We run contract warehouses, where staff with pallet trucks move part-filled pallets between fixed stands. We want a fleet of floor-running robots that drive under a pallet, lift it and carry it; our contracts are short, so the robots must move between sites.

1. Supply 300 robots a year, at no more than 18,000 euros each.
2. Carry 500 kg on our plastic 1200 x 800 mm pallets. These have a one-piece deck on three lengthwise runners, 100, 145 and 100 mm wide, with openings 100 mm high. Loads are up to 1 m tall with the pallet, centred within 75 mm.
3. Fit our stands. The runners rest 400 mm above the floor on ledges that are 700 mm apart, with their undersides at 385 mm; the legs are 940 mm apart. Enter with 20 mm of headroom in the openings, and lift the pallet 30 mm clear within 5 seconds.
4. Turn round, loaded, within a circle of 1.6 m.
5. Travel at 1.4 m/s loaded, and stop from top speed within 1.2 m.
6. Keep driving on old, dry concrete with dips and humps of 12 mm.
7. Work 8 hours on a charge. Our 48 V, 30 A docks have two sprung contacts, 70 mm apart and 95 mm above the floor.
8. Work among people to ISO 3691-4: detect legs all round at 200 mm height or lower, with an emergency stop on every side.
9. A dead robot must be pushable. Our fitters change batteries and drive wheels with hand tools and a jack, handling nothing over 25 kg.
10. Weigh no more than 300 kg empty, for our vans' tail lifts.
11. The maker should have the usual means of this trade, in house or nearby: casting, machining, gear cutting, plastics and rubber moulding, sheet and tube work, welding, extrusion, coating, and electronics and cable assembly.

# The design

**What stand and pallet fix**

The roof of the pallet's openings lies at 400 + 100 = 500 mm. A lifting surface at 476 mm enters with 24 mm of headroom, and a 60 mm stroke takes it to 536 mm, which lifts the pallet 36 mm. A flat table would have to lift by the runners, and between the ledges it would catch only a narrow strip of the outer two. So two rails rise through the openings, each 110 mm wide and 164 mm from the middle.

The fixed housing tops out at 366.5 mm, 18.5 mm under the ledges. Lowered onto the robot, a pallet's runners hang 9.5 mm over it. The deck under the rails rises to 415 mm, past the ledges, so it may not be as wide as the body: at 650 mm it has 25 mm a side.

**Turning in 1.6 m**

A steered driving wheel at one end, with a fixed axle 425 mm from the pallet's middle at the other, swings the far corner at √(1025² + 400²) = 1,100 mm: a 2.2 m circle. Two driven wheels at mid-length spin the robot about the pallet's middle, so only the pallet's diagonal counts: 1,442 mm. Steering is by the difference of the wheels' speeds. Four bought twin-wheel casters stand at the corners of a 550 x 850 mm pattern.

**Keeping grip on a poor floor**

Six wheels on a rigid frame would leave a drive wheel hanging over a dip. A rocking front axle would cure that, but it needs a cross member where the electronics go. I put each drive wheel and the rear caster behind it on a bogie, which rocks 3° each way on a 20 mm pin 240 mm behind the axle. The wheel can then stand 17 mm above or below the line of its casters.

The pin gives each wheel a share of the payload: 4,905 x 425/665 / 2 x 185/425 = 680 N. A coil spring over the axle presses with 12.15 N/mm x 34.5 mm = 419 N. On level ground that adds 419 x (1 - 185/665) = 300 N to the wheel, and it keeps the wheel pressed down where a twisted floor unloads the pin. A stiffer spring would help grip, but it also pushes the raised load over backwards.

**The wheel drive**

Taking 750 kg in all, 0.5 m/s² and a rolling resistance of 1.5%, each 200 mm wheel needs (375 + 110) x 0.1 / 2 = 24 N m. A 48 V motor of 2.4 N m, through 80/19 x 76/16 = 20:1, gives 2.4 x 20 x 0.94 = 45 N m. At 3,000 rpm the wheel does 150 rpm, or 1.57 m/s.

The wheel overhangs its bearings, so the outer one carries 104/52.5 = 1.98 times the wheel load. With an estimated 1,460 N on the wheel that is 2.9 kN, and under that load alone a 6006 lasts (13.8/2.9)³ = 108 million turns. The tread slips near 1,460 x 0.6 x 0.1 = 88 N m, below the drive's 125 N m peak.

The gear case is also the front half of the bogie, which saves a separate bracket. It is milled from 6061: at 600 a year a casting tool would weigh on the price, and the bearing seats need boring anyway. Left and right are alike. The gears are of 42CrMo4, hobbed and induction hardened.

**Lifting from a folded frame**

With about 50 kg of deck, rails and linkage, the lift raises 5.4 kN. Scissor arms 800 mm long fit between body and deck, but folded they lie at only 2.8°. Driving them by their sliding ends would take 5.4 / tan 2.8° = 110 kN. Four screw jacks need just 1.35 kN each, but also a synchronising drive and four sets of bearings.

So two cranks with 30 mm throw push the deck straight up through rods, and the scissors guide it and keep it level. The crankshaft needs 5.4 kN x 0.030 m = 162 N m, or about 165 N m with the rods' slant. A bought 400:1 worm reducer is rated at 250 N m and locks itself. But for the shaft's end it takes the same motor as the wheels, so one motor serves three places, which helps the price. Half a turn at 45°/s takes 4 s and ends at dead centre both ways.

Each rod carries 2.7 kN, and with the load 75 mm to one side up to 2.7 + 4.9 x 75/240 = 4.2 kN, or 15 MPa on its 16 x 17 mm bush. The rods push 44 mm inside the rails' centre lines, so the 90 x 9.53 mm cross beam bends with at most 4.2 x 44 = 185 N m, or 136 MPa of S235's 235. A load off centre lengthwise pulls at the scissors' upper blocks instead; two M8 studs in each clamp bearer, deck and rail foot together.

**Body: folded steel, with a slot round it**

Moulded outer panels would need several large tools, which 300 robots a year can't repay at this price. Frame, covers and rails are therefore laser-cut and folded, with a bend radius of one thickness and clinch nuts for most screws that enter sheet. The rails are wide enough for the press brake to fold their second deep side. Only the small lenses, camera bezels and rubber bumpers have moulds.

The mass limit sets the gauge. Floor and top plate are 3.04 mm; doubling them would add up to 45 kg before cut-outs. Crosswise bulkheads and 3.42 mm side plates stiffen them.

A slot from 150 to 180 mm runs round the body, except at the drive wheels, where guards close it. Two safety scanners on opposite corners look out through it at 165 mm. Each stands on three studs with paired nuts, because welded brackets won't be level enough for the scan plane.

**Energy, stopping and cables**

A 48 V, 40 Ah battery holds 1,920 Wh. At a mean 220 W that is 8.7 hours. With both wheels, lift and 24 V supply at their rating, the current is 18 + 18 + 9 + 4 = 49 A, behind an 80 A fuse. Two silver-plated copper contacts at the rear meet the dock.

A safety controller takes scanners, four stop buttons and encoders. It removes all torque, opens two contactors and closes the spring-applied brakes. The wheel brakes give 2 x 3.2 x 20 / 0.1 = 1,280 N, so a loaded robot slows at 1.7 m/s². A key switch opens them from a backup battery, so that a dead robot can be pushed.

Cables pass the end walls beside the doors, never through a door. Loops in the motor leads let the bogies rock.

**Building and servicing**

The welded frame is coated first. The lift drive goes in from above; each bogie, built on the bench, is jacked in from below against its spring and pinned from outside. Electronics, lower covers, the top plate with its scissors, battery, doors, deck and rails follow.

Each door comes off with its covers after four screws in the slot, once their leads are unplugged, and the 20 kg battery slides out at the rear. With the lift housing, that side's two covers and the wheel guard off, a drive wheel draws off sideways after one screw.

**Check against the brief**

- Price: not costed. Folded panels, milled cases, one motor type and bought reducer and casters serve it, but all pieces and the assembly must be priced before release.
- 500 kg: met by lift torque, 165 of 250 N m. Tipping is to be tested. In a reverse brake stop a 1 m load overturns with about 760 N m at the bogies' pins; load, frame and springs leave about 1,080 N m with the load 75 mm off centre.
- Stands: met. Headroom is 24 mm, lift 36 mm, time 4 s. The body is 838 mm wide over its stop buttons, against 940 mm.
- Turning: met, 1.44 m.
- Speed: met, 1.57 m/s forwards. Stopping: 0.73 m of braking plus 0.3 m for a response of 0.2 s; to be tested.
- Floor: the 17 mm of travel meets a 12 mm dip or hump under a drive wheel. A dip between two humps can ask for 24 mm, which it misses. The bogies must therefore rock 3 x 24/17 = 4.2° each way; room for case, buffers, spring and the wheel guards' screws has to be worked out. Grip with an off-centre load is to be tested.
- Running time: 8.7 h when new if the estimated 220 W holds, but missed once the battery falls below 92% of its capacity. To feed two more scanners and last down to 80%, it must hold 232 x 8 / 0.8 = 2,320 Wh: 49 Ah and about 24.5 kg, for which room must be found. The mean power must be measured first: a twentieth more puts the pack over the fitters' 25 kg, and it must then be split in two.
- Dock: met; the contacts are 70 mm apart at 95 mm.
- Safety: scan height and four stops are met. Detection all round is missed: behind each wheel guard, as its scanner sees it, a wedge beside the body is hidden, up to 85 mm wide. The other two corners need a scanner each, which adds to the price and 12 W to the load. The door leads looped there must make way, and the safety controller needs more inputs. Conformity is to be tested.
- Pushing and service: met by layout; the push force is to be tested, and the larger battery weighed.
- Mass: the budget is 220 kg, but the pieces add up nearer 250 kg. Both are under 300; to be weighed.
- Making: the listed means cover the made pieces, except for winding the bogie springs and hardening the gears; suppliers for both must be found.

Some weak spots stay open. The rails are too short for wooden pallets with end cross boards. On a twisted floor one front caster still lifts; how far a raised, off-centre load then leans has to be worked out. Braking hard in reverse from full speed could make the body nod 3° onto its buffers, or 4.2° once the bogies rock that far, so the safety controller must hold reversing to 0.3 m/s while the lift is up. For that the lift's end switches, now wired only to the controller board, must reach it too. That speed leaves ½ x 750 x 0.3² = 34 J, and even a 3° nod takes about 1,000 x 0.052 = 52 J. A hard start forwards throws the load the same way, so the drives keep to 0.5 m/s² when loaded: 760 x 0.5/1.7 = 224 N m. The lift has no hand drive, so a robot that dies with its load up stays up: it needs one, with a release for the lift's brake. Some folded corner seams need brushing by hand before coating.

For the buyer: the model below doesn't have the larger battery, the two further scanners, the bogies' wider rock, the end switches' leads to the safety controller and the lift's hand drive yet. All five changes must be in before its release.

design.py (build123d, millimetres) builds the pieces and their assembly, and ends with product, the parts list, where each made piece names the folder of its shop programs. Its other words: bodies: what moves as one, the first standing still; joins: how the copies of a body hold; joints: a tree, each at 0 in the pose drawn; stops: copies that meet at the end of a range; loops: pins that close a linkage; couples: gears, screws, belts and cables; rolls: how it runs on the floor; springs: their two ends; cables: drawn only; order: each copy with the way it comes from, and how far; show: about six seconds of the product at work; along: threaded on before the wire is fixed; carries: the load of its use; yearly: how many are made in a year; spec: the ratings, loads, sizes and flows of such a product; drives: what moves each axis; tools: tool points with their payload. Part 1 of 4:

FILE: design.py
"""Pallet-lifting warehouse robot of the 500 kg class: differential drive on two sprung bogies, crank lift, two pallet rails.

x is across, y runs to the rear, z is up. The lift is drawn lowered.
"""

import math
from functools import cache

from build123d import *


# Sheet and plate gauges
LIGHT_T, HOOD_T, COVER_T, DECK_T, PLATE_T, FRAME_T = 1.21, 1.52, 1.9, 2.28, 3.04, 3.42
SHIM_T, CHEEK_T, PAD_T, ARM_T, CRANK_T = 0.61, 6.35, 9.53, 12.7, 19.05
CLEAR = {3: 3.4, 4: 4.5, 5: 5.5, 6: 6.6, 8: 9, 10: 11}  # clearance holes, ISO 273 medium
PITCH = {3: 0.5, 4: 0.7, 5: 0.8, 6: 1, 8: 1.25, 10: 1.5, 12: 1.75}  # ISO 261
CORE = {3: 2.5, 4: 3.3, 5: 4.2, 6: 5, 8: 6.8, 10: 8.5, 12: 10.2}  # tap drills
NUT_HOLE, NUT_BODY, NUT_SHANK = {4: 5.4, 5: 6.4, 6: 8.7}, {4: (7.9, 2), 5: (8.7, 2), 6: (11, 4)}, 0.9  # hardened self-clinching nuts, wherever a screw goes into sheet
LEAD, TIGHT, FLOAT = 0.5, 0.01, 0.2  # every lead-in chamfer; the interference of bearing rings and dowels; a shaft's end float

# Body
WIDTH, LENGTH = 780, 1200
CUT_X, CUT_Y = 73, 120  # the cut corners
GROUND, FLOOR_Z, SLOT_LOW, SLOT_HIGH, BASE_TOP = 30, 42, 150, 180, 270
SEAM_X, SEAM = 176, 2
SEAM_Y = 385
HALF_W, HALF_L = WIDTH / 2, LENGTH / 2
TOP_Z, UNDER_FLOOR = BASE_TOP - PLATE_T, FLOOR_Z - PLATE_T
LOWER_H, UPPER_H = SLOT_LOW - LIGHT_T - FLOOR_Z, TOP_Z - SLOT_HIGH - LIGHT_T
LOWER_Z, UPPER_Z = FLOOR_Z + LOWER_H / 2, TOP_Z - UPPER_H / 2
LIP, LIP_SCREW = 18, 12  # the covers' flanges and their screws, from the outer face
END_SCREWS, SIDE_SCREWS = (-130, 130), (-320, -140, 140, 320)
BUMPER_PROUD, BUMPER_TOP = 10, 43
BUMPER_IN, BUMPER_SCREW, BUMPER_WEB = 35, 24, 5
END_BUMPER_SCREWS = [(x, BUMPER_SCREW - HALF_L) for x in (-140, 0, 140)]  # they end within the floor plate, over which door and battery slide
SLEEVE, SLEEVE_FLANGE = (8, 4.5), (12, 1)  # the bumpers' screws clamp these, and squeeze the rubber by a tenth
UNDER_SLEEVE = UNDER_FLOOR - SLEEVE[1] - SLEEVE_FLANGE[1]

# Fittings in the covers
STOP_Z, SIDE_STOP_Y, SWITCH_Y, AERIAL_Y = 122, -175, -70, 260
STOP_HOLE = 22.3  # IEC 60947-5-1 panel hole
REAR_STOP_X, RELEASE_Z = 135, 75  # at the rear: the stop button on one side; the reset button and, under it, the brake release on the other
SONAR_X, SONAR_D, EYE_D, AERIAL_D = 131, 18, 22, 10
BEZEL_X, BEZEL, BEZEL_SLOT = 242, (86, 40), (62, 10)
LENS = (116, 14)
BEZEL_STUDS, LENS_STUDS = [(-52, 0), (52, 0)], [(-35, -14), (35, 14)]
MOULD_WALL, BOSS_H, STUD_HOLE, BOARD_T = 2.5, 3, 3, 1.6
LAMP_BOARD = (112, 38)
BLOCK, CONTACT, CONTACT_T, CONTACT_X, CONTACT_SINK = (170, 60, 12), (50, 40), PAD_T, 35, 8  # charging contacts at the rear
CONTACT_WASHER, LUG_T, LUG_REACH = (6.4, 14, 1.5), 1.5, 10.5  # DIN 6796 M6, on a cable lug that lies on the copper itself
LUG_PORT, CONTACT_WINDOW, CONTACT_FIXINGS = 28, (132, 36, 6), [(-19, 0), (19, 0)]
CONTACT_POCKET = (CONTACT[0] + 0.4, CONTACT[1] + 0.4, 5.2)
BLOCK_SCREWS = [(x, y) for x in (-75, 75) for y in (-20, 20)]

# Welded frame
SIDE_X, END_Y, FRONT_Y, REAR_Y = 290, 500, -140, 215  # inner face of the sides, outer face of the ends, faces of the drive bay
FRAME_LIP, BULKHEAD_TOP, CHEEK_TOP, REDUCER_X = 38, 250, 240, 56
CHEEK_X, SHIM_SIDE = REDUCER_X + SHIM_T, 88  # the shims are chosen to suit the welded gap
DOORWAY, DOORWAY_TOP, DOOR_LAP, DOOR_GAP = 320, 244, 15, 0.2  # the battery slides out at the rear; the front door opens on the electronics
DOOR_SCREWS = [(s * (DOORWAY + DOOR_LAP) / 2, z) for s in (1, -1) for z in (SLOT_LOW + 7, SLOT_HIGH - 7)]  # a straight driver reaches them through the scan slot
POST_H, END_GAP, END_POSTS = 95, 1, [(x, z) for x in (-100, 100) for z in (-25, 10)]  # each door carries its two end covers on posts, and draws out with them
END_STUD, END_FACE = (6, 12), END_Y + PLATE_T + POST_H + COVER_T
HAND_HOLE, HAND_HOLE_AT = (100, 70, 20), (-282, 97)  # behind the side covers: to contactors and converter
FRAME_SCREWS = [(s * 268, y) for s in (1, -1) for y in (-450, -270, -90, 90, 270, 450)] + [(x, s * 478) for s in (1, -1) for x in (-170, 0, 170)]
GROMMET_D, DUCT_X, DUCT_Z, PORT_X, PORT_LOW = 40, (175, 230), 218, 200, 85
SIDE_PORT_Y = -215
DUCTS = [(s * x, DUCT_Z) for x in DUCT_X for s in (1, -1)]
WALL_PORTS = [(s * PORT_X, z) for z in (DUCT_Z, PORT_LOW) for s in (1, -1)]  # beside the doors, so that no cable passes a door
BAY_X, BAY_LAP, BAY_EDGE = (56, 204), 12, 8  # the covers under the drive bays; their screws from the bulkheads and from the edge
BAY_SCREWS = [(x, y) for x in (80, 180) for y in (FRONT_Y - BAY_LAP, REAR_Y + BAY_LAP)]
GUARD_X, GUARD_Y, GUARD_FOOT, GUARD_PLAY, WHEEL_NOTCH = 368, 98, 24, 0.5, 106  # with side covers and guard off, a wheel draws off sideways
GUARD_SCREWS = [(s * (GUARD_Y + 14), (SLOT_LOW + SLOT_HIGH) / 2) for s in (1, -1)]
CASTER_X, CASTER_Y, CASTER_H, CASTER_D, CASTER_TRAIL = 275, 425, 107, 76, 22
CASTER_PLATE, CASTER_HOLES, CASTER_WELL = (100, 116, 6), (76, 92), 150  # the catalogue plate of a 76 mm twin caster
PAD_X, PAD_Y = (220, 330), 358
PAD_TOP = CASTER_H + PAD_T
LIDAR_AT, LIDAR_D, LIDAR_H, LIDAR_BODY, LIDAR_WINDOW, SCAN_H = (288, -542), 80, 95, 48, 66, 67
LIDAR_Z, LIDAR_SCREWS, LIDAR_PLUG = (SLOT_LOW + SLOT_HIGH) / 2 - SCAN_H, [(x, y) for x in (-18, 18) for y in (-18, 18)], (50, 30)
# Each scanner stands on a plate that pairs of nuts lock on three studs: the first sets the height, the second the roll, the third the pitch.
# A sixth of a turn tilts it by 0.12 degrees at most, 6 mm at 3 m; it is levelled against a target, with the robot on its wheels and the corner cover off.
LEVEL_STUDS, LEVEL_STUD, LEVEL_NUT, LEVEL_GAP = [(-43, 26), (43, 26), (-43, -36)], (5, 6.5, 20), (5, 8, 2.7), 10  # DIN 939: thread, metal end, length; ISO 4035
LEVEL_OUTLINE = [(-52, 35, 8), (-52, -45, 8), (-36, -45, 8), (26, -27, 10), (52, 16, 8), (52, 35, 8)]
BRACKET_TOP, BRACKET_TAB, TAB_PLAY = LIDAR_Z - PLATE_T - LEVEL_GAP, (-42, -8), 0.2  # the bracket's tab stands in a slot of the end wall; from and to, about the scanner
DROP_AT, DROP_D = (200, 545), 12

# Motor, for both wheels and the lift: z = 0 is its mounting face
MOTOR_D, FLANGE_D, PILOT_D, MOTOR_PCD = 80, 100, 70, 90  # the face of an 80 frame servo motor
SHIELD_T, FLANGE_T, PILOT_H, SPIGOT_H = 6, 8, 3, 5
STATOR_D, STATOR_BORE, STATOR_Z, STACK, WINDING = 70, 51, -54, 36, 5
ROTOR_BORE, AIR_GAP, SHAFT_PORT = 30, 0.6, 22
MOTOR_FLOOR, MOTOR_BACK, GLAND_Z, CAP_SEAT, CAP_BORE, CAP_END, CAP_FLOOR = -70, -84, -62.5, 9, 77, -140, 2
GLAND_D, GLAND_H, GLAND_DEPTH, MOTOR_CABLE = 16, 24, 10, 9.5
BRAKE_D, BRAKE_L, BRAKE_PCD, BRAKE_KEY_Z = 76, 37, 66, -96
ENCODER_D, ENCODER_H, ENCODER_PCD, CAP_PORT_Z, CAP_PORT = 40, 12, 32, -128, 12
BRAKE_BACK = MOTOR_BACK - BRAKE_L
ENCODER_RING, RING_GAP = (8, 20, 8), 1  # the ring's shoulder stands so far behind the brake: more than the rotor's float, the tolerances and the housing's warming together
RING_SEAT = BRAKE_BACK - RING_GAP
CAP_SCREW_Z = MOTOR_BACK + CAP_SEAT / 2
B6001, B6004, B6005, B6006, B6201, B6206 = (12, 28, 8), (20, 42, 12), (25, 47, 12), (30, 55, 13), (12, 32, 10), (30, 62, 16)  # ISO 15
FRONT_BEARING_Z, REAR_SEAT_FLOOR = -SHIELD_T - SPIGOT_H, MOTOR_FLOOR - B6001[2] - FLOAT
# Shafts are listed as (diameter, the z at which that step ends)
ROTOR_START = BRAKE_BACK - ENCODER_H + 1
ROTOR_STEPS = [(ENCODER_RING[0] - 0.02, RING_SEAT), (9.98, MOTOR_FLOOR - 9), (B6001[0] + TIGHT, MOTOR_FLOOR), (16, -58), (ROTOR_BORE - 0.03, STATOR_Z + STACK + 2), (34, -13), (31, FRONT_BEARING_Z), (B6005[0] + TIGHT, 2)]

# Wheel drive: z = 0 is the outer face of the lid, x runs from the wheel's axle to the pivot
WHEEL_D, WHEEL_W, TRACK, WHEEL_BORE, WHEEL_HUB = 200, 50, 650, 25, 40  # catalogue wheel: bore 25, key 8
AXLE_Z, LID_X, LID_T, CASE_TOP = WHEEL_D / 2, 209, 18, 79
COUNTER_X, MOTOR_X, PIVOT_X = 71, 122, 240
TAIL_X, CASE_WINDOW = PIVOT_X + 32, (191, 56)  # the window lightens the case between motor and pivot: place, diameter
FIRST_MODULE, MOTOR_TEETH, FIRST_TEETH, FIRST_Z, FIRST_FACE = 1, 19, 80, 26, 14
SECOND_MODULE, COUNTER_TEETH, WHEEL_TEETH, SECOND_Z, SECOND_FACE = 1.5, 16, 76, 45, 20
FIRST_HELIX = math.degrees(math.acos(FIRST_MODULE * (MOTOR_TEETH + FIRST_TEETH) / 2 / (MOTOR_X - COUNTER_X)))
SECOND_HELIX = math.degrees(math.acos(SECOND_MODULE * (COUNTER_TEETH + WHEEL_TEETH) / 2 / COUNTER_X))
BACKLASH, PINION_OVER = 0.08, 2
FIRST_BORE, WHEEL_GEAR_BORE, FIRST_TIGHT, WHEEL_GEAR_TIGHT = 16, 32, 0.035, 0.045  # both gears are shrunk on: the fit carries the peak torque, and the keys back it up
FIRST_HUB, WHEEL_GEAR_HUB, FIRST_HOLES, WHEEL_GEAR_HOLES = 24, 43, (14, 52), (22, 78)  # lightening holes: size, circle
FIRST_FLOOR, SECOND_FLOOR, SEAL = 36, 58, (30, 47, 7)
ROOMS = [(0, 124, SECOND_FLOOR), (COUNTER_X, 90, FIRST_FLOOR), (COUNTER_X, 38, SECOND_FLOOR), (MOTOR_X, 32, FIRST_FLOOR)]  # place, diameter, floor
NOSE_H, CASE_H, TAIL_H = 24, 140, 100
LID_HALF = [(-72, -CASE_H / 2, 24), (55, -CASE_H / 2, 40), (161, -50, 12)]
CASE_HALF = [(-124, -NOSE_H / 2, 4), (-72, -NOSE_H / 2, 10), *LID_HALF[:2], (LID_HALF[2][0], -TAIL_H / 2, 40), (TAIL_X, -TAIL_H / 2, 3)]
LID_SCREWS = [(x, s * y) for x, y in ((-55, 55), (45, 58), (125, 44)) for s in (1, -1)]
LID_DOWELS, LID_COUNTERBORE, LID_PORT = [(-36, 61), (100, -51)], (10, 5.5), 30
WHEEL_Z = (TRACK - WHEEL_W) / 2 - LID_X
AXLE_STEPS = [(B6004[0] + TIGHT, LID_T), (26, 30), (38, SECOND_Z - SECOND_FACE / 2), (WHEEL_GEAR_BORE + WHEEL_GEAR_TIGHT, SECOND_FLOOR - 0.5), (B6006[0] + TIGHT, WHEEL_Z), (WHEEL_BORE - 0.01, WHEEL_Z + WHEEL_HUB - 1)]

# Bogies: each gear case rocks on a pin between its wheel and the rear caster, which it carries on an arm
# The wheel so takes a share of the payload, and a spring over its axle keeps it pressed down where a twisted floor unloads the pin.
ROCK = 3  # degrees each way: a wheel stands 17 mm over or under the line of its casters, a change of grade of 8%
CASE_W, BOGIE_X = CASE_TOP - LID_T, LID_X + (LID_T + CASE_TOP) / 2
PIN_D, PIN_HOLE, PIN_HEAD, PIN_END, BOSS_D = 20, 20.03, (44, 5), 2, 56
PIN_SCREWS = [(0, s * 16.5) for s in (1, -1)]
PIVOT_BUSH, PIVOT_PLAY = (PIN_D, 23, 21.5, 30, 1.5), 0.5  # ISO 3547: bore, outside, length, flange and its thickness; the end play on each side
LUG_X = LID_X + LID_T - PIVOT_BUSH[4] - PIVOT_PLAY  # the lug's face toward the rocker
BOSS_X, LUG_TOP, LUG_END, BOGIE_STEP = SIDE_X + FRAME_T + PAD_T, 160, PIVOT_X + 30, 138
LUG_SHOULDER, LUG_TAIL = (12, 190), (350, 140)  # the lug's shoulder behind the bulkhead: width, top; its tail over the caster: start, lower edge
PIN_GRIP = BOSS_X - LUG_X + CHEEK_T
TAIL_SCREWS, TAIL_DOWELS, TAIL_THREAD = [(x, y) for x in (-20, 20) for y in (-36, 36)], [(-20, 0), (20, 0)], 20
TAIL_DOWEL, TAIL_DOWEL_HOLE = (6, 16), 6.02
BOGIE_PAD, BOGIE_TOP, BOGIE_TIP = (106, 122, 6), 145, 130  # the pad; the arm's upper edge, and that of its tip
BUFFER, BUFFER_REACH = (40, 20, 8, 23), 40  # diameter, height, stud and its length; from the wall that its lug is welded to
BUFFER_Y = (FRONT_Y + BUFFER_REACH, END_Y - FRAME_T - BUFFER_REACH)  # over the gear case's nose, over the arm's tip
BUFFER_Z = [AXLE_Z + (high + (abs(y - PIVOT_X) + BUFFER[0] / 2) * math.sin(math.radians(ROCK))) / math.cos(math.radians(ROCK)) + BUFFER[1] for y, high in zip(BUFFER_Y, (NOSE_H / 2, BOGIE_TIP - AXLE_Z))]
SPRING_X, SPRING_D, SPRING_WIRE, SPRING_COILS, SPRING_FREE = 267, 36, 4.5, 11, 126  # between the cables and the side plate; it presses from buffer to buffer
SPRING_BORE, SPRING_PLAY, SPRING_SINK = SPRING_D - 2 * SPRING_WIRE, 1, 4  # its foot stands in a pocket of the gear case
SPRING_DISC, SPRING_SPIGOT, SPRING_PILOT = 6, (10, 2), (8, 3)  # its seat under the side plate's flange: thickness; the spigot's length and lead-in; the pilot's diameter and length
SPRING_LOW, SPRING_HIGH = AXLE_Z + CASE_H / 2 - SPRING_SINK, TOP_Z - FRAME_T - SPRING_DISC

# Lift module
HOOD_INSET, COLLAR_H = 6, 25
DECK_W, DECK_L, DECK_CUT, DECK_TOP, DECK_GAP = 650, 1050, (35, 55), 355, 3  # lowered, the deck lies sunk in the hood's rim
# The rails bear in the 100 mm openings of a 1200 x 800 three-runner pallet to ISO 6780 with a one-piece deck, which lies on their whole flat.
# They are too short for the end cross boards of a wooden block pallet.
RAIL_X, RAIL_W, RAIL_L, RAIL_NOSE, RAIL_LOW, RAMP = 164, 110, 920, 440, 390, 60  # wide enough for the brake to fold the second deep side
HOOD_TOP, PALLET_OPENING, PALLET_GAP = BASE_TOP + POST_H + HOOD_T, 100, 9  # with the lift down, the pallet's runners hang so far over the hood
RAIL_TOP = round(HOOD_TOP + PALLET_OPENING + PALLET_GAP)
FOOT_L, FOOT_H, FOOT_PLAY, RAIL_SCREW_Z, RAIL_SCREWS = 900, 38, 0.2, DECK_TOP + 22, (-330, -110, 110, 330)  # the play on each side takes the powder of foot and rail
FOOT_LIP, FOOT_LEAN = 12, 15  # the feet's lips lean in and lead the rail on, whose deep sides spring over the bends' tolerance
BEARER_W, BEARER_WINDOWS, HEAD_HOLE = RAIL_W + 6, [(-200, 130), (200, 130)], 15
DECK_STUD, STUD_PASS = (8, 16, 20), 11  # DIN 835: thread, metal end, length; its holes in deck and feet allow for the welded bearers
FLANGE_NUT = (8, 13, 8, 17.9, 1.2)  # DIN 6923: thread, across flats, height, flange and its edge
DECK_SCREWS = [(s * RAIL_X, y) for s in (1, -1) for y in (-290, -110, 110, 290)]
SKIRT, HATCH = 60, (500, 650)
POSTS = [(sx * 230, sy * 560) for sx in (1, -1) for sy in (1, -1)]  # the hood's screws lie in the pallet's openings, clear of its runners

# Lift mechanism
THROW, ROD_L, ARM_L, LIFT_RATIO, WORM_CENTRES = 30, 177, 800, 400, 75
STROKE = 2 * THROW
JOURNAL, BUSH_D, BLOCK_T, BLOCK_L, BLOCK_PITCH, PIVOT_H, PLAY = 16, 18, 18.8, 82, 66, 20, 0.1
SLIDER, GROOVE, SLIDER_WASHER = (30, 24, 1.5), (50, 24.1, 5.5), (JOURNAL + 0.1, 32, 1)  # the washers guide the arms sideways on the blocks' faces
LOW_PIVOT, HIGH_PIVOT = BASE_TOP + PIVOT_H, DECK_TOP - DECK_T - PLATE_T - PIVOT_H
ROD_TOP, SEAT_Y = HIGH_PIVOT - PAD_T, ARM_L / 2
ARM_ANGLE = math.degrees(math.asin((HIGH_PIVOT - LOW_PIVOT) / ARM_L))
ARM_RISE = math.degrees(math.asin((HIGH_PIVOT - LOW_PIVOT + STROKE) / ARM_L)) - ARM_ANGLE
SLIDER_Y = SEAT_Y - ARM_L * math.cos(math.radians(ARM_ANGLE))
GROOVE_Y = SLIDER_Y + 3.5
CROSS_Y, CROSS_Z = (SEAT_Y + SLIDER_Y) / 2, (LOW_PIVOT + HIGH_PIVOT) / 2
ARM_END, ARM_MID, TUBE_VENT, TUBE_AT, HEEL_AT, HEEL_GAP = 16, 21, 4, 335, 350, 2.5
TUBE, BRACE, BRACE_X = (38.1, 19.05, 2, 3), (12.7, 12.7, 1.5, 2), 135  # box sections: width, height, wall, corner; the brace is the inner frame's diagonal
BRACE_ANGLE = math.degrees(math.atan2(BRACE_X, TUBE_AT - TUBE[0] / 2))
BRACE_HALF = math.hypot(BRACE_X, TUBE_AT - TUBE[0] / 2)
CROSS_WASHER = (12.2, 40, 6)  # clamped under the cross pin's shoulder; chosen from 5 to 7 thick to suit the two welded frames
INNER_X = 150.5
OUTER_X = INNER_X + ARM_T + CROSS_WASHER[2] + 1 + PLAY
INNER_BLOCK_X, OUTER_BLOCK_X = INNER_X - 1 - PLAY - BLOCK_T / 2, OUTER_X + ARM_T + 1 + PLAY + BLOCK_T / 2
ROD_X = INNER_BLOCK_X - BLOCK_T - 1 - PLAY
CRANK_X = ROD_X - BLOCK_T / 2 - 1 - PLAY - CRANK_T  # the crank's inner face
CRANK_Z = ROD_TOP - ROD_L + THROW
CRANK_BORE, CRANK_HUB, CRANK_NOSE, ROD_EYE, ROD_WEB = 30, 30, 20, 18, 24
HOUSING_FLANGE, HOUSING_HUB, HOUSING_SPIGOT, HOUSING_BORE, HOUSING_PCD = (112, 8), 74, (59.98, 11), 54, 95
REDUCER_PILOT, CHEEK_HOLE = (60, 5), 62  # the housings centre in the reducer itself, and pass the welded cheeks with room to spare
HOUSING_X = CHEEK_X + CHEEK_T
HOUSING_H = CRANK_X - 2 - PLAY - HOUSING_X
SWITCH_SCREWS = [(-9, -46), (9, -46)]
REDUCER_FACE, LIFT_MOTOR_Z = -120, CRANK_Z - WORM_CENTRES
CHANNEL, BEAM = (490, 110, 30), (2 * RAIL_X + RAIL_W, 90)
LOW_BLOCKS = [(s * x, y) for s in (1, -1) for x, y in ((INNER_BLOCK_X, SEAT_Y), (OUTER_BLOCK_X, GROOVE_Y))]
# The rods push at the middle, so a tilting load pulls at one pair of the high blocks: their studs clamp bearer, deck and rail foot together.
HIGH_BLOCKS = [(s * x, y) for s in (1, -1) for x, y in ((OUTER_BLOCK_X, SEAT_Y), (INNER_BLOCK_X, GROOVE_Y))]
ROD_BLOCKS = [(s * INNER_BLOCK_X, 0) for s in (1, -1)]

# Electrics: (x, y) of each unit and the span of its screws
BATTERY, BATTERY_Y, STRAP_W, STRAP_FOOT, STRAP_GAP = (310, 232, 155), (REAR_Y + FRAME_T + END_Y) / 2, 100, 24, 2
STRAP_Y, BATTERY_BUFFER, BATTERY_BUFFERS = BATTERY_Y - 55, (25, 25, 6, 18), [(-120, 135), (120, 135)]  # the door presses the battery against the bulkhead's buffers
HANDLE = (120, 12, 10)  # width, depth when folded, bar
SERVO, SERVOS, SERVO_SPAN = (80, 120, 36), [(135, -233), (-135, -233), (0, -385)], 134
CONVERTER, CONVERTER_AT, CONVERTER_SPAN = (64, 110, 34), (218, -235), 124
CONTACTORS, CONTACTOR_SPAN = [(-230, -195), (-230, -285)], 56
FUSE_AT, FUSE_SPAN, SPEAKER_AT, SPEAKER_SPAN = (-178, 410), 76, (120, -410), 70
DISTRIBUTOR, DISTRIBUTOR_AT, DISTRIBUTOR_SPAN = (90, 110, 30), (-115, -390), 124
BACKUP, BACKUP_AT, BACKUP_SPAN = (32, 76, 80), (178, 410), 88
TRAY, TRAY_Y = (400, 170, 14), -385  # the drives' cables pass under its flange
TRAY_Z = FLOOR_Z + POST_H + DECK_T
TRAY_POSTS = [(x, TRAY_Y + y) for x in (-185, 185) for y in (-68, 68)]
COMPUTER, COMPUTER_AT, COMPUTER_SPAN = (130, 120, 48), (-130, TRAY_Y), 134
SAFETY, SAFETY_AT, SAFETY_SPAN = (90, 110, 56), (-17, TRAY_Y), 124
BOARD, BOARD_AT, BOARD_POST = (140, 100), (100, TRAY_Y), 10
BOARD_HOLES = [(x, s * y) for x, y in ((-65, 45), (-2, 28), (65, 45)) for s in (-1, 1)]
BOARD_PLUGS = {"supply": (-52, 36), "24 V out": (-36, 36), "bus": (-16, 40), "lift": (4, 40), "rear lamps": (22, 40), "rear sensors": (44, 40),
               "speaker": (-16, -40), "front lamps": (22, -40), "front sensors": (44, -40)}
EAR_T, SOCKET_H = 3, 8  # the mounting ears and the sockets of bought units

X, Y, Z = Vector(1, 0, 0), Vector(0, 1, 0), Vector(0, 0, 1)
BELOW, ABOVE = (Align.CENTER, Align.CENTER, Align.MAX), (Align.CENTER, Align.CENTER, Align.MIN)


# Outlines and features that several pieces share

def around(circle, count, first=45):
    """Points spaced evenly on a bolt circle."""
    return [(circle / 2 * math.cos(a), circle / 2 * math.sin(a)) for a in (math.radians(first + k * 360 / count) for k in range(count))]


def ears(at, span):
    return [(at[0], at[1] + s * span / 2) for s in (1, -1)]


def block_screws(blocks):
    return [p for at in blocks for p in ears(at, BLOCK_PITCH)]


def quartered(points):
    """Points of the front right corner, in all four corners."""
    return [(sx * x, sy * y) for sx, sy in ((1, 1), (-1, 1), (-1, -1), (1, -1)) for x, y in points]


def both_halves(half):
    return [*half, *((x, -y, *r) for x, y, *r in reversed(half))]


def octagon(width, length, cut_x, cut_y):
    x, y = width / 2, length / 2
    return both_halves([(-x, cut_y - y), (cut_x - x, -y), (x - cut_x, -y), (x, cut_y - y)])


def turns(points, closed=False):
    """The angle, in radians to the left, by which a run of straight lines turns at each point."""
    p = [Vector(*q[:2]) for q in points]
    angles = [math.atan2((b - a).cross(c - b).Z, (b - a).dot(c - b)) for a, b, c in zip([p[-1], *p], p, [*p[1:], p[0]])]
    return angles if closed else [0, *angles[1:-1], 0]


def inset(points, by, closed=False):
    """The run of lines that lies so far to the left."""
    p = [Vector(*q[:2]) for q in points]
    ways = [(b - a).normalized() for a, b in zip(p, [*p[1:], p[0]])]
    ways[-1] = ways[-1] if closed else ways[-2]
    moved = [a + (Z.cross(way) + way * math.tan(turn / 2)) * by for a, way, turn in zip(p, ways, turns(points, closed))]
    return [(q.X, q.Y) for q in moved]


def along(points, by, *shares):
    """Points at these shares of each line of a run, so far to its left."""
    run = [Vector(*q) for q in inset(points, by)]
    return [((q := a + (b - a) * share).X, q.Y) for a, b in zip(run, run[1:]) for share in shares]


def rounded(corners):
    """A polygon; a corner's third number is its radius."""
    with BuildSketch() as sketch:
        Polygon(*(c[:2] for c in (corners if sum(turns(corners, True)) > 0 else corners[::-1])), align=None)
        for x, y, *radius in corners:
            if any(radius):
                fillet(sketch.vertices().sort_by_distance((x, y, 0))[0], radius[0])
    return sketch.sketch


def folded(points, t):
    """The section of a sheet that lies left of a run of lines, bent at a radius of one thickness."""
    radii = [(2 * t, t) if turn > 0 else (t, 2 * t) if turn < 0 else (0, 0) for turn in turns(points)]
    return rounded([*((*p, r[0]) for p, r in zip(points, radii)), *reversed([(*p, r[1]) for p, r in zip(inset(points, t), radii)])])


def flange(a, b, into, way, leg, t, trim=(0, 0, 0, 0)):
    """A square bend and its leg, on the outer corner line a to b. The sheet lies toward into, and the leg points along way.
    trim shortens the leg at a's root, a's tip, b's root and b's tip."""
    a, edge = Vector(a), Vector(b) - Vector(a)
    face = Plane(a, x_dir=edge, z_dir=edge.cross(way))
    with BuildPart() as part:
        with BuildSketch(Plane(a, x_dir=into, z_dir=into.cross(way))):
            with Locations((2 * t, 2 * t)):
                Circle(2 * t)
                Circle(t, mode=Mode.SUBTRACT)
            Rectangle(2 * t, 2 * t, align=Align.MIN, mode=Mode.INTERSECT)
        extrude(amount=edge.length, dir=edge.normalized())
        with BuildSketch(face):
            Polygon((trim[0], 2 * t), (edge.length - trim[2], 2 * t), (edge.length - trim[3], leg), (trim[1], leg), align=None)
        extrude(amount=t, dir=into)
    return part.part


def pan(outline, depth, t):
    """A sheet with its top at z = 0 and every edge folded down."""
    slopes = [math.tan(turn / 2) for turn in turns(outline, True)]
    with BuildPart() as part:
        extrude(rounded(inset(outline, 2 * t, True)), -t)
        for k, corner in enumerate(outline):
            n = (k + 1) % len(outline)
            a, b = Vector(*corner), Vector(*outline[n])
            way = (b - a).normalized()
            back = [2 * t * slopes[i] + t / 2 for i in (k, n)]
            wider = [0.25 - t * slopes[i] - t / 2 for i in (k, k, n, n)]
            add(flange(a + way * back[0], b - way * back[1], Z.cross(way), -Z, depth, t, wider))
    return part.part


def holes(points, d, plane=Plane.XY, depth=None):
    """Round cutters, down from a plane; without a depth they pass through a sheet either way."""
    with BuildPart() as cutters:
        with BuildSketch(plane):
            with Locations(*points):
                Circle(d / 2)
        extrude(amount=-(depth or 15), both=depth is None)
    return cutters.part


def seat_of(bearing):
    return bearing[1] - TIGHT


def seats(points, d, plane, depth, through=False):
    """Round cutters with a lead-in at the mouth, and at the far end too if they go through."""
    r, far = d / 2, [(d / 2, LEAD - depth), (d / 2 + LEAD, -depth)] if through else [(d / 2, -depth)]
    return [plane * Pos(x, y) * turned([(0, 0), (r + LEAD, 0), (r, -LEAD), *far, (0, -depth)]) for x, y in points]


def tapped(points, d, plane, depth):
    """Cutters for blind threads; the core hole goes three pitches further."""
    r, core, end = d / 2, CORE[d] / 2, -depth - 3 * PITCH[d]
    return [plane * Pos(x, y) * turned([(0, 0), (r, 0), (r, -depth), (core, -depth), (core, end), (0, end - 0.6 * core)]) for x, y in points]


def turned(profile):
    """A body of revolution about z, from (radius, z) corners."""
    with BuildPart() as part:
        with BuildSketch(Plane.XZ):
            add(rounded(profile))
        revolve()
    return part.part


def stepped(start, steps, lead=LEAD):
    """The (radius, z) outline of a shaft, with a lead-in on every outer corner."""
    outline, sizes = [(0, start)], [0, *(d for d, _ in steps), 0]
    for before, after, (d, end) in zip(sizes, sizes[2:], steps):
        outline += [(d / 2 - lead, start), (d / 2, start + lead)] if d > before + 2 * lead else [(d / 2, start)]
        outline += [(d / 2, end - lead), (d / 2 - lead, end)] if d > after + 2 * lead else [(d / 2, end)]
        start = end
    return [*outline, (0, start)]


KEYS = {10: (3, 3, 1.8, 1.4), 16: (5, 5, 3, 2.3), 19: (6, 6, 3.5, 2.8), 25: (8, 7, 4, 3.3), 30: (8, 7, 4, 3.3), 32: (10, 8, 5, 3.3)}  # DIN 6885: width, height, depth in shaft and hub
# Key seats: (shaft diameter, middle, length)
BRAKE_KEY, WORM_KEY = (10, BRAKE_KEY_Z, 12), (19, 23, 25)
FIRST_KEY, GEAR_KEY, WHEEL_KEY = (FIRST_BORE, FIRST_Z, 12), (WHEEL_GEAR_BORE, SECOND_Z + 1, 20), (WHEEL_BORE, WHEEL_Z + 19, 32)
HUB_KEY, CRANK_KEYS = (CRANK_BORE, 0, 80), [(CRANK_BORE, s * (CRANK_X + 9.5), 28) for s in (1, -1)]  # the cranks' seats run out at the shaft's ends
CRANK_KEY_L = 18  # square-ended, so that all of it bears


def key_place(d, z, length):
    """The floor of a key seat on the +y side of a shaft along z."""
    return Plane((0, d / 2 - KEYS[d][2], z), x_dir=Z, z_dir=Y)


@cache
def make_key(d, length):
    with BuildPart() as key:
        with BuildSketch():
            SlotOverall(length, KEYS[d][0])
        extrude(amount=KEYS[d][1])
    return key.part


def key_seat(d, z, length):
    return key_place(d, z, length) * make_key(d, length)


def keyed_bore(d):
    """A hub's bore with its keyway toward +y."""
    with BuildSketch() as bore:
        Circle(d / 2)
        Rectangle(KEYS[d][0] + 0.02, d / 2 + KEYS[d][3], align=(Align.CENTER, Align.MIN))
    return bore.sketch


def pitch_diameter(module, count, helix):
    return module * count / math.cos(math.radians(helix))


def helical(module, count, helix, middle, face, phase=0):
    """Involute teeth of 20 degrees about z; a positive helix is right-handed. At the middle of the face a tooth stands at phase pitches from +x."""
    beta, r = math.radians(helix), pitch_diameter(module, count, helix) / 2
    alpha = math.atan(math.tan(math.radians(20)) / math.cos(beta))
    base, tip, root = r * math.cos(alpha), r + module, r - 1.25 * module
    twist = face * math.tan(beta) / r
    roll = lambda q: math.tan(a := math.acos(min(base / q, 1))) - a
    half = lambda q: math.pi / 2 / count - BACKLASH / 2 / r + roll(r) - roll(q)
    at = lambda q, a: (q * math.cos(a), q * math.sin(a))
    radii = [root + (tip - root) * k / 6 for k in range(7)]
    with BuildSketch(Plane.XY.offset(middle - face / 2)) as section:
        with BuildLine():
            for k in range(count):
                mid, step = (k + phase) * math.tau / count - twist / 2, math.tau / count
                Spline(*(at(q, mid - half(q)) for q in radii))
                ThreePointArc(at(tip, mid - half(tip)), at(tip, mid), at(tip, mid + half(tip)))
                Spline(*(at(q, mid + half(q)) for q in reversed(radii)))
                ThreePointArc(at(root, mid + half(root)), at(root, mid + step / 2), at(root, mid + step - half(root)))
        make_face()
    return Solid.extrude_linear_with_rotation(section.sketch.face(), (0, 0, middle - face / 2), (0, 0, face), math.degrees(twist))


PLAN = octagon(WIDTH, LENGTH, CUT_X, CUT_Y)
DECK_PLAN = octagon(DECK_W, DECK_L, *DECK_CUT)
CORNER_RUN = [(SEAM_X + SEAM / 2, -HALF_L), (HALF_W - CUT_X, -HALF_L), (HALF_W, CUT_Y - HALF_L), (HALF_W, -SEAM_Y - SEAM / 2)]
CORNER_SCREWS, BUMPER_SCREWS = along(CORNER_RUN, LIP_SCREW, 0.5), along(CORNER_RUN, BUMPER_SCREW, 0.2, 0.8)
# The screws of each cover of a band: four corners, right, left, front, rear
BAND_SCREWS = [*(quartered(CORNER_SCREWS)[3 * k:3 * k + 3] for k in range(4)), *([(s * (HALF_W - LIP_SCREW), y) for y in SIDE_SCREWS] for s in (1, -1)),
               *([(x, s * (END_FACE - LIP_SCREW)) for x in END_SCREWS] for s in (-1, 1))]
COVER_SCREWS, SLOT_SCREWS = ([p for points in bands for p in points] for bands in (BAND_SCREWS[:6], BAND_SCREWS))
END_BUMPER_FIXINGS = [(s * x, s * y) for s in (1, -1) for x, y in END_BUMPER_SCREWS]
BAY_FIXINGS = [(s * x, y) for s in (1, -1) for x, y in BAY_SCREWS]
DOOR_POSTS = [(x, middle + z) for middle in (LOWER_Z, UPPER_Z) for x, z in END_POSTS]
FLOOR_UNITS = [*((at, SERVO_SPAN) for at in SERVOS), (CONVERTER_AT, CONVERTER_SPAN), *((at, CONTACTOR_SPAN) for at in CONTACTORS), (FUSE_AT, FUSE_SPAN), (SPEAKER_AT, SPEAKER_SPAN),
               (DISTRIBUTOR_AT, DISTRIBUTOR_SPAN), (BACKUP_AT, BACKUP_SPAN)]
BAY_AT = (sum(BAY_X) / 2, (FRONT_Y + REAR_Y) / 2)
DECK_STUDS, BEAM_SCREWS = block_screws(HIGH_BLOCKS), block_screws(ROD_BLOCKS)
DECK_HOLES = [(DECK_STUDS, STUD_PASS), (BEAM_SCREWS, HEAD_HOLE), (DECK_SCREWS, CLEAR[6])]
FLOOR_SCREWS = [p for unit in FLOOR_UNITS for p in ears(*unit)]
TRAY_SCREWS = ears(COMPUTER_AT, COMPUTER_SPAN) + ears(SAFETY_AT, SAFETY_SPAN)
BOARD_SCREWS = [(BOARD_AT[0] + x, BOARD_AT[1] + y) for x, y in BOARD_HOLES]
# The outer faces of the front right corner cover, about the middle of its band
BEZEL_FACE = Plane((BEZEL_X, -HALF_L, 0), x_dir=X, z_dir=-Y)
LENS_FACE = Plane((HALF_W - CUT_X / 2, CUT_Y / 2 - HALF_L, 0), x_dir=(CUT_X, CUT_Y, 0), z_dir=(CUT_Y, -CUT_X, 0))


# Covers

def cover(run, height):
    """A band of sheet along a run of the plan, about z = 0, with a mitred flange at top and bottom."""
    t, slopes = COVER_T, [math.tan(turn / 2) for turn in turns(run)]
    with BuildPart() as part:
        extrude(folded(run, t), height / 2 - 2 * t, both=True)
        for k in range(len(run) - 1):
            way = (Vector(*run[k + 1]) - Vector(*run[k])).normalized()
            back = [2 * t * slope + t * bool(slope) for slope in slopes[k:k + 2]]
            mitre = [(LIP - 2 * t) * slope for slope in slopes[k:k + 2]]
            for up in (Z, -Z):
                a, b = Vector(*run[k]) + way * back[0] + up * height / 2, Vector(*run[k + 1]) - way * back[1] + up * height / 2
                add(flange(a, b, -up, Z.cross(way), LIP, t, (0, mitre[0], 0, mitre[1])))
    return part.part


def flat_cover(length, height, screws, openings=()):
    """A straight cover, its face at y = 0 toward -y; openings are (x, z, diameter)."""
    with BuildPart() as part:
        add(cover([(-length / 2, 0), (length / 2, 0)], height))
        add(holes([(x, LIP_SCREW) for x in screws], NUT_HOLE[4], Plane.XY.offset(height), 2 * height), mode=Mode.SUBTRACT)
        for x, z, d in openings:
            add(holes([(x, z)], d, Plane.XZ), mode=Mode.SUBTRACT)
    return part.part


def end_cover(height, way, openings):
    """A cover of an end, about the middle of its band; the scan slot lies above it (1) or below (-1). It stands on flush studs, clear of floor and top plate."""
    half = SEAM_X - SEAM / 2
    with BuildPart() as part:
        add(Pos(0, 0, way * END_GAP / 2) * cover([(-half, 0), (half, 0)], height - END_GAP))
        add(holes([(x, LIP_SCREW) for x in END_SCREWS], NUT_HOLE[4], Plane.XY.offset(way * height / 2)), mode=Mode.SUBTRACT)
        for x, z, d in (*openings, *((x, z, END_STUD[0]) for x, z in END_POSTS)):
            add(holes([(x, z)], d, Plane.XZ), mode=Mode.SUBTRACT)
    return part.part


def corner_cover(height):
    with BuildPart() as part:
        add(cover(CORNER_RUN, height))
        add(holes(CORNER_SCREWS, NUT_HOLE[4], Plane.XY.offset(height), 2 * height), mode=Mode.SUBTRACT)
    return part.part


def make_lower_corner():
    return corner_cover(LOWER_H)


def make_upper_corner():
    with BuildPart() as part:
        add(corner_cover(UPPER_H))
        for face, size, studs in ((BEZEL_FACE, BEZEL, BEZEL_STUDS), (LENS_FACE, LENS, LENS_STUDS)):
            with BuildSketch(face):
                RectangleRounded(size[0] + 0.6, size[1] + 0.6, size[1] / 5 + 0.3)
                with Locations(*studs):
                    Circle(STUD_HOLE / 2)
            extrude(amount=-COVER_T, mode=Mode.SUBTRACT)
    return part.part


def make_lower_front():
    return end_cover(LOWER_H, 1, [(0, STOP_Z - LOWER_Z, STOP_HOLE)])


def make_lower_rear():
    switches = [(x, z - LOWER_Z, STOP_HOLE) for x, z in ((REAR_STOP_X, STOP_Z), (-REAR_STOP_X, STOP_Z), (-REAR_STOP_X, RELEASE_Z))]
    with BuildPart() as part:
        add(end_cover(LOWER_H, 1, [*switches, *((x, z, CLEAR[4]) for x, z in BLOCK_SCREWS)]))
        with BuildSketch(Plane.XZ):
            RectangleRounded(*CONTACT_WINDOW)
        extrude(amount=-COVER_T, mode=Mode.SUBTRACT)
    return part.part


def make_lower_side():
    return flat_cover(2 * SEAM_Y - SEAM, LOWER_H, SIDE_SCREWS)


def make_upper_end():
    return end_cover(UPPER_H, -1, [(0, 0, EYE_D + 0.3), *((s * SONAR_X, 0, SONAR_D + 0.3) for s in (1, -1))])


def make_upper_right():
    return flat_cover(2 * SEAM_Y - SEAM, UPPER_H, SIDE_SCREWS, [(SIDE_STOP_Y, 0, STOP_HOLE)])


def make_upper_left():
    return flat_cover(2 * SEAM_Y - SEAM, UPPER_H, SIDE_SCREWS, [(-SIDE_STOP_Y, 0, STOP_HOLE), (-SWITCH_Y, 0, STOP_HOLE), (-AERIAL_Y, 0, AERIAL_D + 0.3)])


def slot_plate(hand):
    """The floor or the ceiling of the scan slot round the front right corner (1), where a lidar stands, or the front left (-1); it ends at the wheel."""
    gap, (x, y), r = 4, LIDAR_AT, LIDAR_WINDOW / 2 + 3
    with BuildPart() as part:
        with BuildSketch():
            add(rounded([(*p, 2 * COVER_T) for p in PLAN]))
            with Locations((SEAM_X + SEAM / 2, COVER_T - GUARD_Y)):
                Rectangle(WIDTH, LENGTH, align=(Align.MIN, Align.MAX), mode=Mode.INTERSECT)
            Rectangle(2 * (SIDE_X + FRAME_T + gap), 2 * (END_Y + gap), mode=Mode.SUBTRACT)
            with Locations(*(p for p in COVER_SCREWS if p[0] > 0 > p[1])):
                Circle(CLEAR[4] / 2, mode=Mode.SUBTRACT)
            if hand > 0:
                with Locations(LIDAR_AT):
                    Circle(r, mode=Mode.SUBTRACT)
                with Locations((x - r, y)):
                    Rectangle(SIDE_X + FRAME_T + gap - x + r, -y - END_Y, align=Align.MIN, mode=Mode.SUBTRACT)
        extrude(amount=LIGHT_T)
        if hand < 0:
            mirror(about=Plane.YZ, mode=Mode.REPLACE)
    return part.part


def make_slot_plate():
    return slot_plate(1)


def make_plain_slot_plate():
    return slot_plate(-1)


def make_slot_end_plate():
    """It comes off with its end cover."""
    with BuildPart() as part:
        with BuildSketch():
            RectangleRounded(2 * SEAM_X - SEAM, END_FACE - END_Y - PLATE_T - END_GAP, 1, align=(Align.CENTER, Align.MIN))
            with Locations(*((x, LIP_SCREW) for x in END_SCREWS)):
                Circle(CLEAR[4] / 2, mode=Mode.SUBTRACT)
        extrude(amount=LIGHT_T)
    return part.part


def make_top_plate():
    with BuildPart() as part:
        with BuildSketch():
            add(rounded([(*p, 2 * COVER_T) for p in PLAN]))
            RectangleRounded(*HATCH, 30, mode=Mode.SUBTRACT)
            for points, d in ((COVER_SCREWS, CLEAR[4]), (FRAME_SCREWS, CLEAR[5]), (block_screws(LOW_BLOCKS), CLEAR[8]), (POSTS, CLEAR[6])):
                with Locations(*points):
                    Circle(d / 2, mode=Mode.SUBTRACT)
        extrude(amount=PLATE_T)
    return part.part


def sleeve_holes(points):
    """Cutters for the sleeves of a bumper's screws, with room for their heads."""
    return [holes(points, d, Plane.XY.offset(z), z) for d, z in ((SLEEVE[0] + 0.5, UNDER_FLOOR), (SLEEVE_FLANGE[0] + 1, UNDER_FLOOR - BUMPER_WEB))]

def bumper(hand):
    """The rubber strip under a front corner, with a lip that stands before the floor plate's edge."""
    outer = inset(CORNER_RUN, -BUMPER_PROUD)
    flush = (outer[1][0] + BUMPER_PROUD * CUT_X / CUT_Y, -HALF_L)  # the front is flush with the cover
    with BuildPart() as part:
        with BuildSketch(Plane.XY.offset(GROUND)):
            add(rounded([CORNER_RUN[0], (*flush, 6), (*outer[2], 12), (*outer[3], 4), *reversed(inset(CORNER_RUN, BUMPER_IN))]))
        extrude(amount=UNDER_FLOOR - GROUND)
        edge = inset(CORNER_RUN, -0.5)
        with BuildSketch(Plane.XY.offset(UNDER_FLOOR)):
            add(rounded([(edge[1][0] + 0.5 * CUT_X / CUT_Y, -HALF_L), (*flush, 6), (*outer[2], 12), (*outer[3], 4), edge[3], edge[2]]))
        extrude(amount=BUMPER_TOP - UNDER_FLOOR)
        add(holes(CORNER_SCREWS, 9, Plane.XY.offset(UNDER_FLOOR), UNDER_FLOOR), mode=Mode.SUBTRACT)
        add(sleeve_holes(BUMPER_SCREWS), mode=Mode.SUBTRACT)
        if hand < 0:
            mirror(about=Plane.YZ, mode=Mode.REPLACE)
    return part.part


def make_bumper_right():
    return bumper(1)


def make_bumper_left():
    return bumper(-1)


def make_end_bumper():
    """It carries the bumpers' line across an end, flush with the cover."""
    with BuildPart() as part:
        with BuildSketch(Plane.XY.offset(GROUND)):
            with Locations((0, -HALF_L)):
                RectangleRounded(2 * SEAM_X - SEAM, BUMPER_IN, 1, align=(Align.CENTER, Align.MIN))
        extrude(amount=UNDER_FLOOR - GROUND)
        add(sleeve_holes(END_BUMPER_SCREWS), mode=Mode.SUBTRACT)
    return part.part


def window(size, back, studs):
    """A moulding that lies behind a cover at z = 0, with a hollow boss that fills the cover's window."""
    with BuildPart() as part:
        with BuildSketch():
            RectangleRounded(*back, 4)
            with Locations(*studs):
                Circle(CLEAR[3] / 2, mode=Mode.SUBTRACT)
        extrude(amount=-MOULD_WALL)
        with BuildSketch():
            RectangleRounded(*size, size[1] / 5)
        extrude(amount=BOSS_H, taper=1)
        with BuildSketch(Plane.XY.offset(-MOULD_WALL)):
            RectangleRounded(size[0] - 2 * MOULD_WALL, size[1] - 2 * MOULD_WALL, max(size[1] / 5 - MOULD_WALL, 1))
        extrude(amount=BOSS_H, taper=1, mode=Mode.SUBTRACT)
        fillet(part.edges().filter_by_position(Axis.Z, BOSS_H - MOULD_WALL - 0.01, BOSS_H - MOULD_WALL + 0.01), MOULD_WALL / 4)
    return part.part


def make_bezel():
    with BuildPart() as part:
        add(window(BEZEL, (BEZEL[0] + 30, BEZEL[1] + 8), BEZEL_STUDS))
        with BuildSketch():
            RectangleRounded(*BEZEL_SLOT, 4)
        extrude(amount=BOSS_H, mode=Mode.SUBTRACT)
    return part.part


def make_lamp_lens():
    return window(LENS, (LENS[0] + 6, LAMP_BOARD[1] + 2), LENS_STUDS)


def circuit_board(size, screws):
    with BuildPart() as part:
        with BuildSketch():
            RectangleRounded(*size, 2)
            with Locations(*screws):
                Circle(1.6, mode=Mode.SUBTRACT)
        extrude(amount=BOARD_T)
    return part.part


def make_lamp_board():
    return circuit_board(LAMP_BOARD, LENS_STUDS)


def make_contact_block():
    with BuildPart() as part:
        with BuildSketch():
            RectangleRounded(*BLOCK[:2], 6)
            with Locations(*BLOCK_SCREWS):
                Circle(2, mode=Mode.SUBTRACT)
            with GridLocations(2 * CONTACT_X, 0, 2, 1):
                Circle(LUG_PORT / 2, mode=Mode.SUBTRACT)
                with Locations(*CONTACT_FIXINGS):
                    Circle(CLEAR[4] / 2, mode=Mode.SUBTRACT)
        extrude(amount=BLOCK[2])
        with BuildSketch(Plane.XY.offset(BLOCK[2])):
            with GridLocations(2 * CONTACT_X, 0, 2, 1):
                RectangleRounded(*CONTACT_POCKET)
        extrude(amount=-CONTACT_SINK, mode=Mode.SUBTRACT)
    return part.part


def make_charge_contact():
    with BuildPart() as part:
        with BuildSketch():
            RectangleRounded(*CONTACT, 5)
            Circle(3, mode=Mode.SUBTRACT)
            with Locations(*CONTACT_FIXINGS):
                Circle(2, mode=Mode.SUBTRACT)
        extrude(amount=CONTACT_T)
    return part.part


# Lift module, outside

def make_lift_hood():
    with BuildPart() as part:
        add(pan(inset(PLAN, HOOD_INSET, True), POST_H + HOOD_T - 0.5, HOOD_T))
        with BuildSketch():
            add(rounded([(*p, 4) for p in inset(DECK_PLAN, -DECK_GAP, True)]))
            with Locations(*POSTS):
                Circle(CLEAR[6] / 2)
        extrude(amount=-HOOD_T, mode=Mode.SUBTRACT)
    return part.part


def make_hood_collar():
    """The right half of the wall round the sunk deck; it hangs under the hood's rim, so that the rising deck meets no edge."""
    _, _, front, front_side, rear_side, rear, *_ = inset(DECK_PLAN, -DECK_GAP, True)
    with BuildPart() as part:
        extrude(folded([(SEAM / 4, rear[1]), rear, rear_side, front_side, front, (SEAM / 4, front[1])], HOOD_T), -COLLAR_H)
    return part.part


def make_deck():
    """The deck; its folded skirt closes the pinch gap over the whole stroke. The blocks' studs locate it and the rails' feet."""
    with BuildPart() as part:
        add(pan(DECK_PLAN, SKIRT, DECK_T))
        for points, d in DECK_HOLES:
            add(holes(points, d), mode=Mode.SUBTRACT)
    return part.part


def rail_foot(hand):
    half, lean, top = RAIL_W / 2 - DECK_T - FOOT_PLAY, FOOT_LIP * math.tan(math.radians(FOOT_LEAN)), FOOT_H + FOOT_LIP
    with BuildPart() as part:
        with BuildSketch(Plane.XZ):
            add(folded([(lean - half, top), (-half, FOOT_H), (-half, 0), (half, 0), (half, FOOT_H), (half - lean, top)], DECK_T))
        extrude(amount=FOOT_L / 2, both=True)
        for points, d in DECK_HOLES:
            add(holes([(x - hand * RAIL_X, y) for x, y in points if x * hand > 0], d), mode=Mode.SUBTRACT)
        add(holes([(y, RAIL_SCREW_Z - DECK_TOP) for y in RAIL_SCREWS], NUT_HOLE[6], Plane.YZ.offset(RAIL_W), 2 * RAIL_W), mode=Mode.SUBTRACT)
    return part.part


def make_rail_foot_right():
    return rail_foot(1)


def make_rail_foot_left():
    return rail_foot(-1)


def make_pallet_rail():
    """A channel with its top at z = 0, ramped and closed at both ends. Its sides stand on the deck, so that its screws carry no weight."""
    t, end, flat, nose, low = DECK_T, RAIL_L / 2, RAIL_L / 2 - RAMP, RAIL_NOSE - RAIL_TOP, RAIL_LOW - RAIL_TOP
    knee, heel, sole = flat + RAMP * 2 * t / -nose, FOOT_L / 2, DECK_TOP - RAIL_TOP
    with BuildPart() as part:
        with BuildSketch(Plane.YZ):
            add(folded([(end, low), (end, nose), (flat, 0), (-flat, 0), (-end, nose), (-end, low)], t))
        extrude(amount=RAIL_W / 2 - 2 * t, both=True)
        for side in (X, -X):
            add(flange(side * RAIL_W / 2 - Y * (flat - 2 * t), side * RAIL_W / 2 + Y * (flat - 2 * t), -side, -Z, -low, t))
            with BuildSketch(Plane.YZ.offset(side.X * RAIL_W / 2)):
                add(rounded([(end, low), (end, nose), (knee, -2 * t), (-knee, -2 * t), (-end, nose), (-end, low), (-heel, low), (-heel, sole), (heel, sole), (heel, low)]))
            extrude(amount=t, dir=-side)
        add(holes([(y, RAIL_SCREW_Z - RAIL_TOP) for y in RAIL_SCREWS], CLEAR[6], Plane.YZ.offset(RAIL_W), 2 * RAIL_W), mode=Mode.SUBTRACT)
    return part.part


# Welded frame

def make_floor_plate():
    with BuildPart() as part:
        with BuildSketch():
            add(rounded([(*p, 2 * COVER_T) for p in PLAN]))
            inner, side, rear, (across, long, _) = HOUSING_X + 3, SIDE_X, REAR_Y - 6, BOGIE_PAD
            for s in (1, -1):  # each bogie goes in from below, and its wheel comes off sideways
                add(rounded([(s * x, y, 4) for x, y in ((inner, FRONT_Y + 6), (side, FRONT_Y + 6), (side, -WHEEL_NOTCH), (WIDTH, -WHEEL_NOTCH), (WIDTH, WHEEL_NOTCH), (side, WHEEL_NOTCH),
                                                        (side, CASTER_Y), (LUG_X, CASTER_Y), (LUG_X, rear), (inner, rear))]), mode=Mode.SUBTRACT)
                with Locations((s * CASTER_X, CASTER_Y)):
                    RectangleRounded(across + 6, long + 6, 6, mode=Mode.SUBTRACT)
            vents = [SPEAKER_AT, *((SPEAKER_AT[0] + x, SPEAKER_AT[1] + y) for x, y in around(28, 6))]
            for points, d in ((quartered([(CASTER_X, CASTER_Y)]), CASTER_WELL), (COVER_SCREWS, CLEAR[4]), (quartered([DROP_AT]), DROP_D + 0.3), (vents, 8),
                              (FLOOR_SCREWS + BAY_FIXINGS, NUT_HOLE[4]), (quartered(BUMPER_SCREWS), NUT_HOLE[5]), (END_BUMPER_FIXINGS, 5), (TRAY_POSTS, CLEAR[6])):
                with Locations(*points):
                    Circle(d / 2, mode=Mode.SUBTRACT)
        extrude(amount=PLATE_T)
    return part.part


def make_bay_cover():
    """It shuts a drive bay from below, between the lift's cheek and the gear case."""
    with BuildPart() as part:
        with BuildSketch():
            RectangleRounded(BAY_X[1] - BAY_X[0], REAR_Y - FRONT_Y + 2 * (BAY_LAP + BAY_EDGE), 8)
            with Locations(*((x - BAY_AT[0], y - BAY_AT[1]) for x, y in BAY_SCREWS)):
                Circle(CLEAR[4] / 2, mode=Mode.SUBTRACT)
        extrude(amount=COVER_T)
    return part.part


def side_plate(hand):
    """Its outer face is x = 0; it steps up over the casters, higher over the bogie's, and the wheel's shaft rises into its slot."""
    t, end, slot, step = FRAME_T, END_Y - FRAME_T, 24, PAD_Y - 8
    with BuildPart() as part:
        with BuildSketch(Plane.YZ):
            rear, front = ([(slot, AXLE_Z + 34, 20), (slot, FLOOR_Z), (step, FLOOR_Z), (step, z, 6), (end, z), (end, TOP_Z - 2 * t)] for z in (BOGIE_STEP, PAD_TOP))
            add(rounded([*rear, *((-y, *rest) for y, *rest in reversed(front))]))
            with Locations(*GUARD_SCREWS):
                Circle(2, mode=Mode.SUBTRACT)
            with Locations((PIVOT_X, AXLE_Z)):
                Circle(PIN_HOLE / 2, mode=Mode.SUBTRACT)
            with Locations((SIDE_PORT_Y, DUCT_Z)):
                Circle(GROMMET_D / 2, mode=Mode.SUBTRACT)
            with Locations(HAND_HOLE_AT):
                RectangleRounded(*HAND_HOLE, mode=Mode.SUBTRACT)
        extrude(amount=t, dir=-hand * X)
        add(flange((0, -end, TOP_Z), (0, end, TOP_Z), -Z, -hand * X, FRAME_LIP, t))
        add(holes([(x - hand * (SIDE_X + t), y) for x, y in FRAME_SCREWS if x * hand > PAD_X[0]], NUT_HOLE[5], Plane.XY.offset(TOP_Z)), mode=Mode.SUBTRACT)
        add(holes([(hand * (SPRING_X - SIDE_X - t), 0)], SPRING_PILOT[0] + TAB_PLAY, Plane.XY.offset(TOP_Z)), mode=Mode.SUBTRACT)
    return part.part


def make_side_plate_right():
    return side_plate(1)


def make_side_plate_left():
    return side_plate(-1)


def make_end_wall():
    t, half, lip = FRAME_T, SIDE_X + FRAME_T, SIDE_X - FRAME_LIP - 4
    with BuildPart() as part:
        with BuildSketch(Plane.XZ):
            side = [(DOORWAY / 2, DOORWAY_TOP, 3), (DOORWAY / 2, FLOOR_Z), (half, FLOOR_Z), (half, TOP_Z - 0.5), (lip + t, TOP_Z - 0.5), (lip + t, TOP_Z - 3 * t, 1), (lip, TOP_Z - 3 * t, 1), (lip, TOP_Z - 2 * t)]
            add(rounded([*side, *((-x, *rest) for x, *rest in reversed(side))]))
            for points, d in ((DOOR_SCREWS, NUT_HOLE[5]), (WALL_PORTS, GROMMET_D)):
                with Locations(*points):
                    Circle(d / 2, mode=Mode.SUBTRACT)
            with Locations((LIDAR_AT[0] + sum(BRACKET_TAB) / 2, BRACKET_TOP - CHEEK_T / 2)):
                Rectangle(BRACKET_TAB[1] - BRACKET_TAB[0] + TAB_PLAY, CHEEK_T + TAB_PLAY, mode=Mode.SUBTRACT)
        extrude(amount=t, dir=Y)
        add(flange((-lip, 0, TOP_Z), (lip, 0, TOP_Z), -Z, Y, FRAME_LIP, t))
        add(holes([(x, y + END_Y) for x, y in FRAME_SCREWS if y < 0 and abs(x) < lip], NUT_HOLE[5], Plane.XY.offset(TOP_Z)), mode=Mode.SUBTRACT)
    return part.part


def make_end_door():
    with BuildPart() as part:
        with BuildSketch(Plane.XZ):
            with Locations((0, FLOOR_Z + DOOR_GAP)):
                RectangleRounded(DOORWAY + 2 * DOOR_LAP, DOORWAY_TOP + DOOR_LAP - FLOOR_Z - DOOR_GAP, 5, align=(Align.CENTER, Align.MIN))
            for points, d in ((DOOR_POSTS, CLEAR[6]), (DOOR_SCREWS, CLEAR[5]), (BATTERY_BUFFERS, BATTERY_BUFFER[2])):
                with Locations(*points):
                    Circle(d / 2, mode=Mode.SUBTRACT)
        extrude(amount=PLATE_T)
    return part.part


def bulkhead(motor):
    with BuildPart() as part:
        with BuildSketch(Plane.XZ):
            with Locations((0, FLOOR_Z)):
                Rectangle(2 * SIDE_X, BULKHEAD_TOP - FLOOR_Z, align=(Align.CENTER, Align.MIN))
            with Locations(*DUCTS):
                Circle(GROMMET_D / 2, mode=Mode.SUBTRACT)
            if motor:  # the lift motor's flange passes here
                half = FLANGE_D / 2 + 2
                add(rounded([(-half, 0), (half, 0), (half, LIFT_MOTOR_Z + half, 40), (-half, LIFT_MOTOR_Z + half, 40)]), mode=Mode.SUBTRACT)
            else:  # the bogies pass here, beside their lugs
                for s in (1, -1):
                    add(rounded([(s * x, z) for x, z in ((LUG_X - CHEEK_T, 0), (HALF_W, 0), (HALF_W, LUG_TOP), (LUG_X - CHEEK_T, LUG_TOP))]), mode=Mode.SUBTRACT)
                with Locations(*BATTERY_BUFFERS):
                    Circle(BATTERY_BUFFER[2] / 2, mode=Mode.SUBTRACT)
        extrude(amount=FRAME_T / 2, both=True)
    return part.part


def make_front_bulkhead():
    return bulkhead(True)


def make_rear_bulkhead():
    return bulkhead(False)
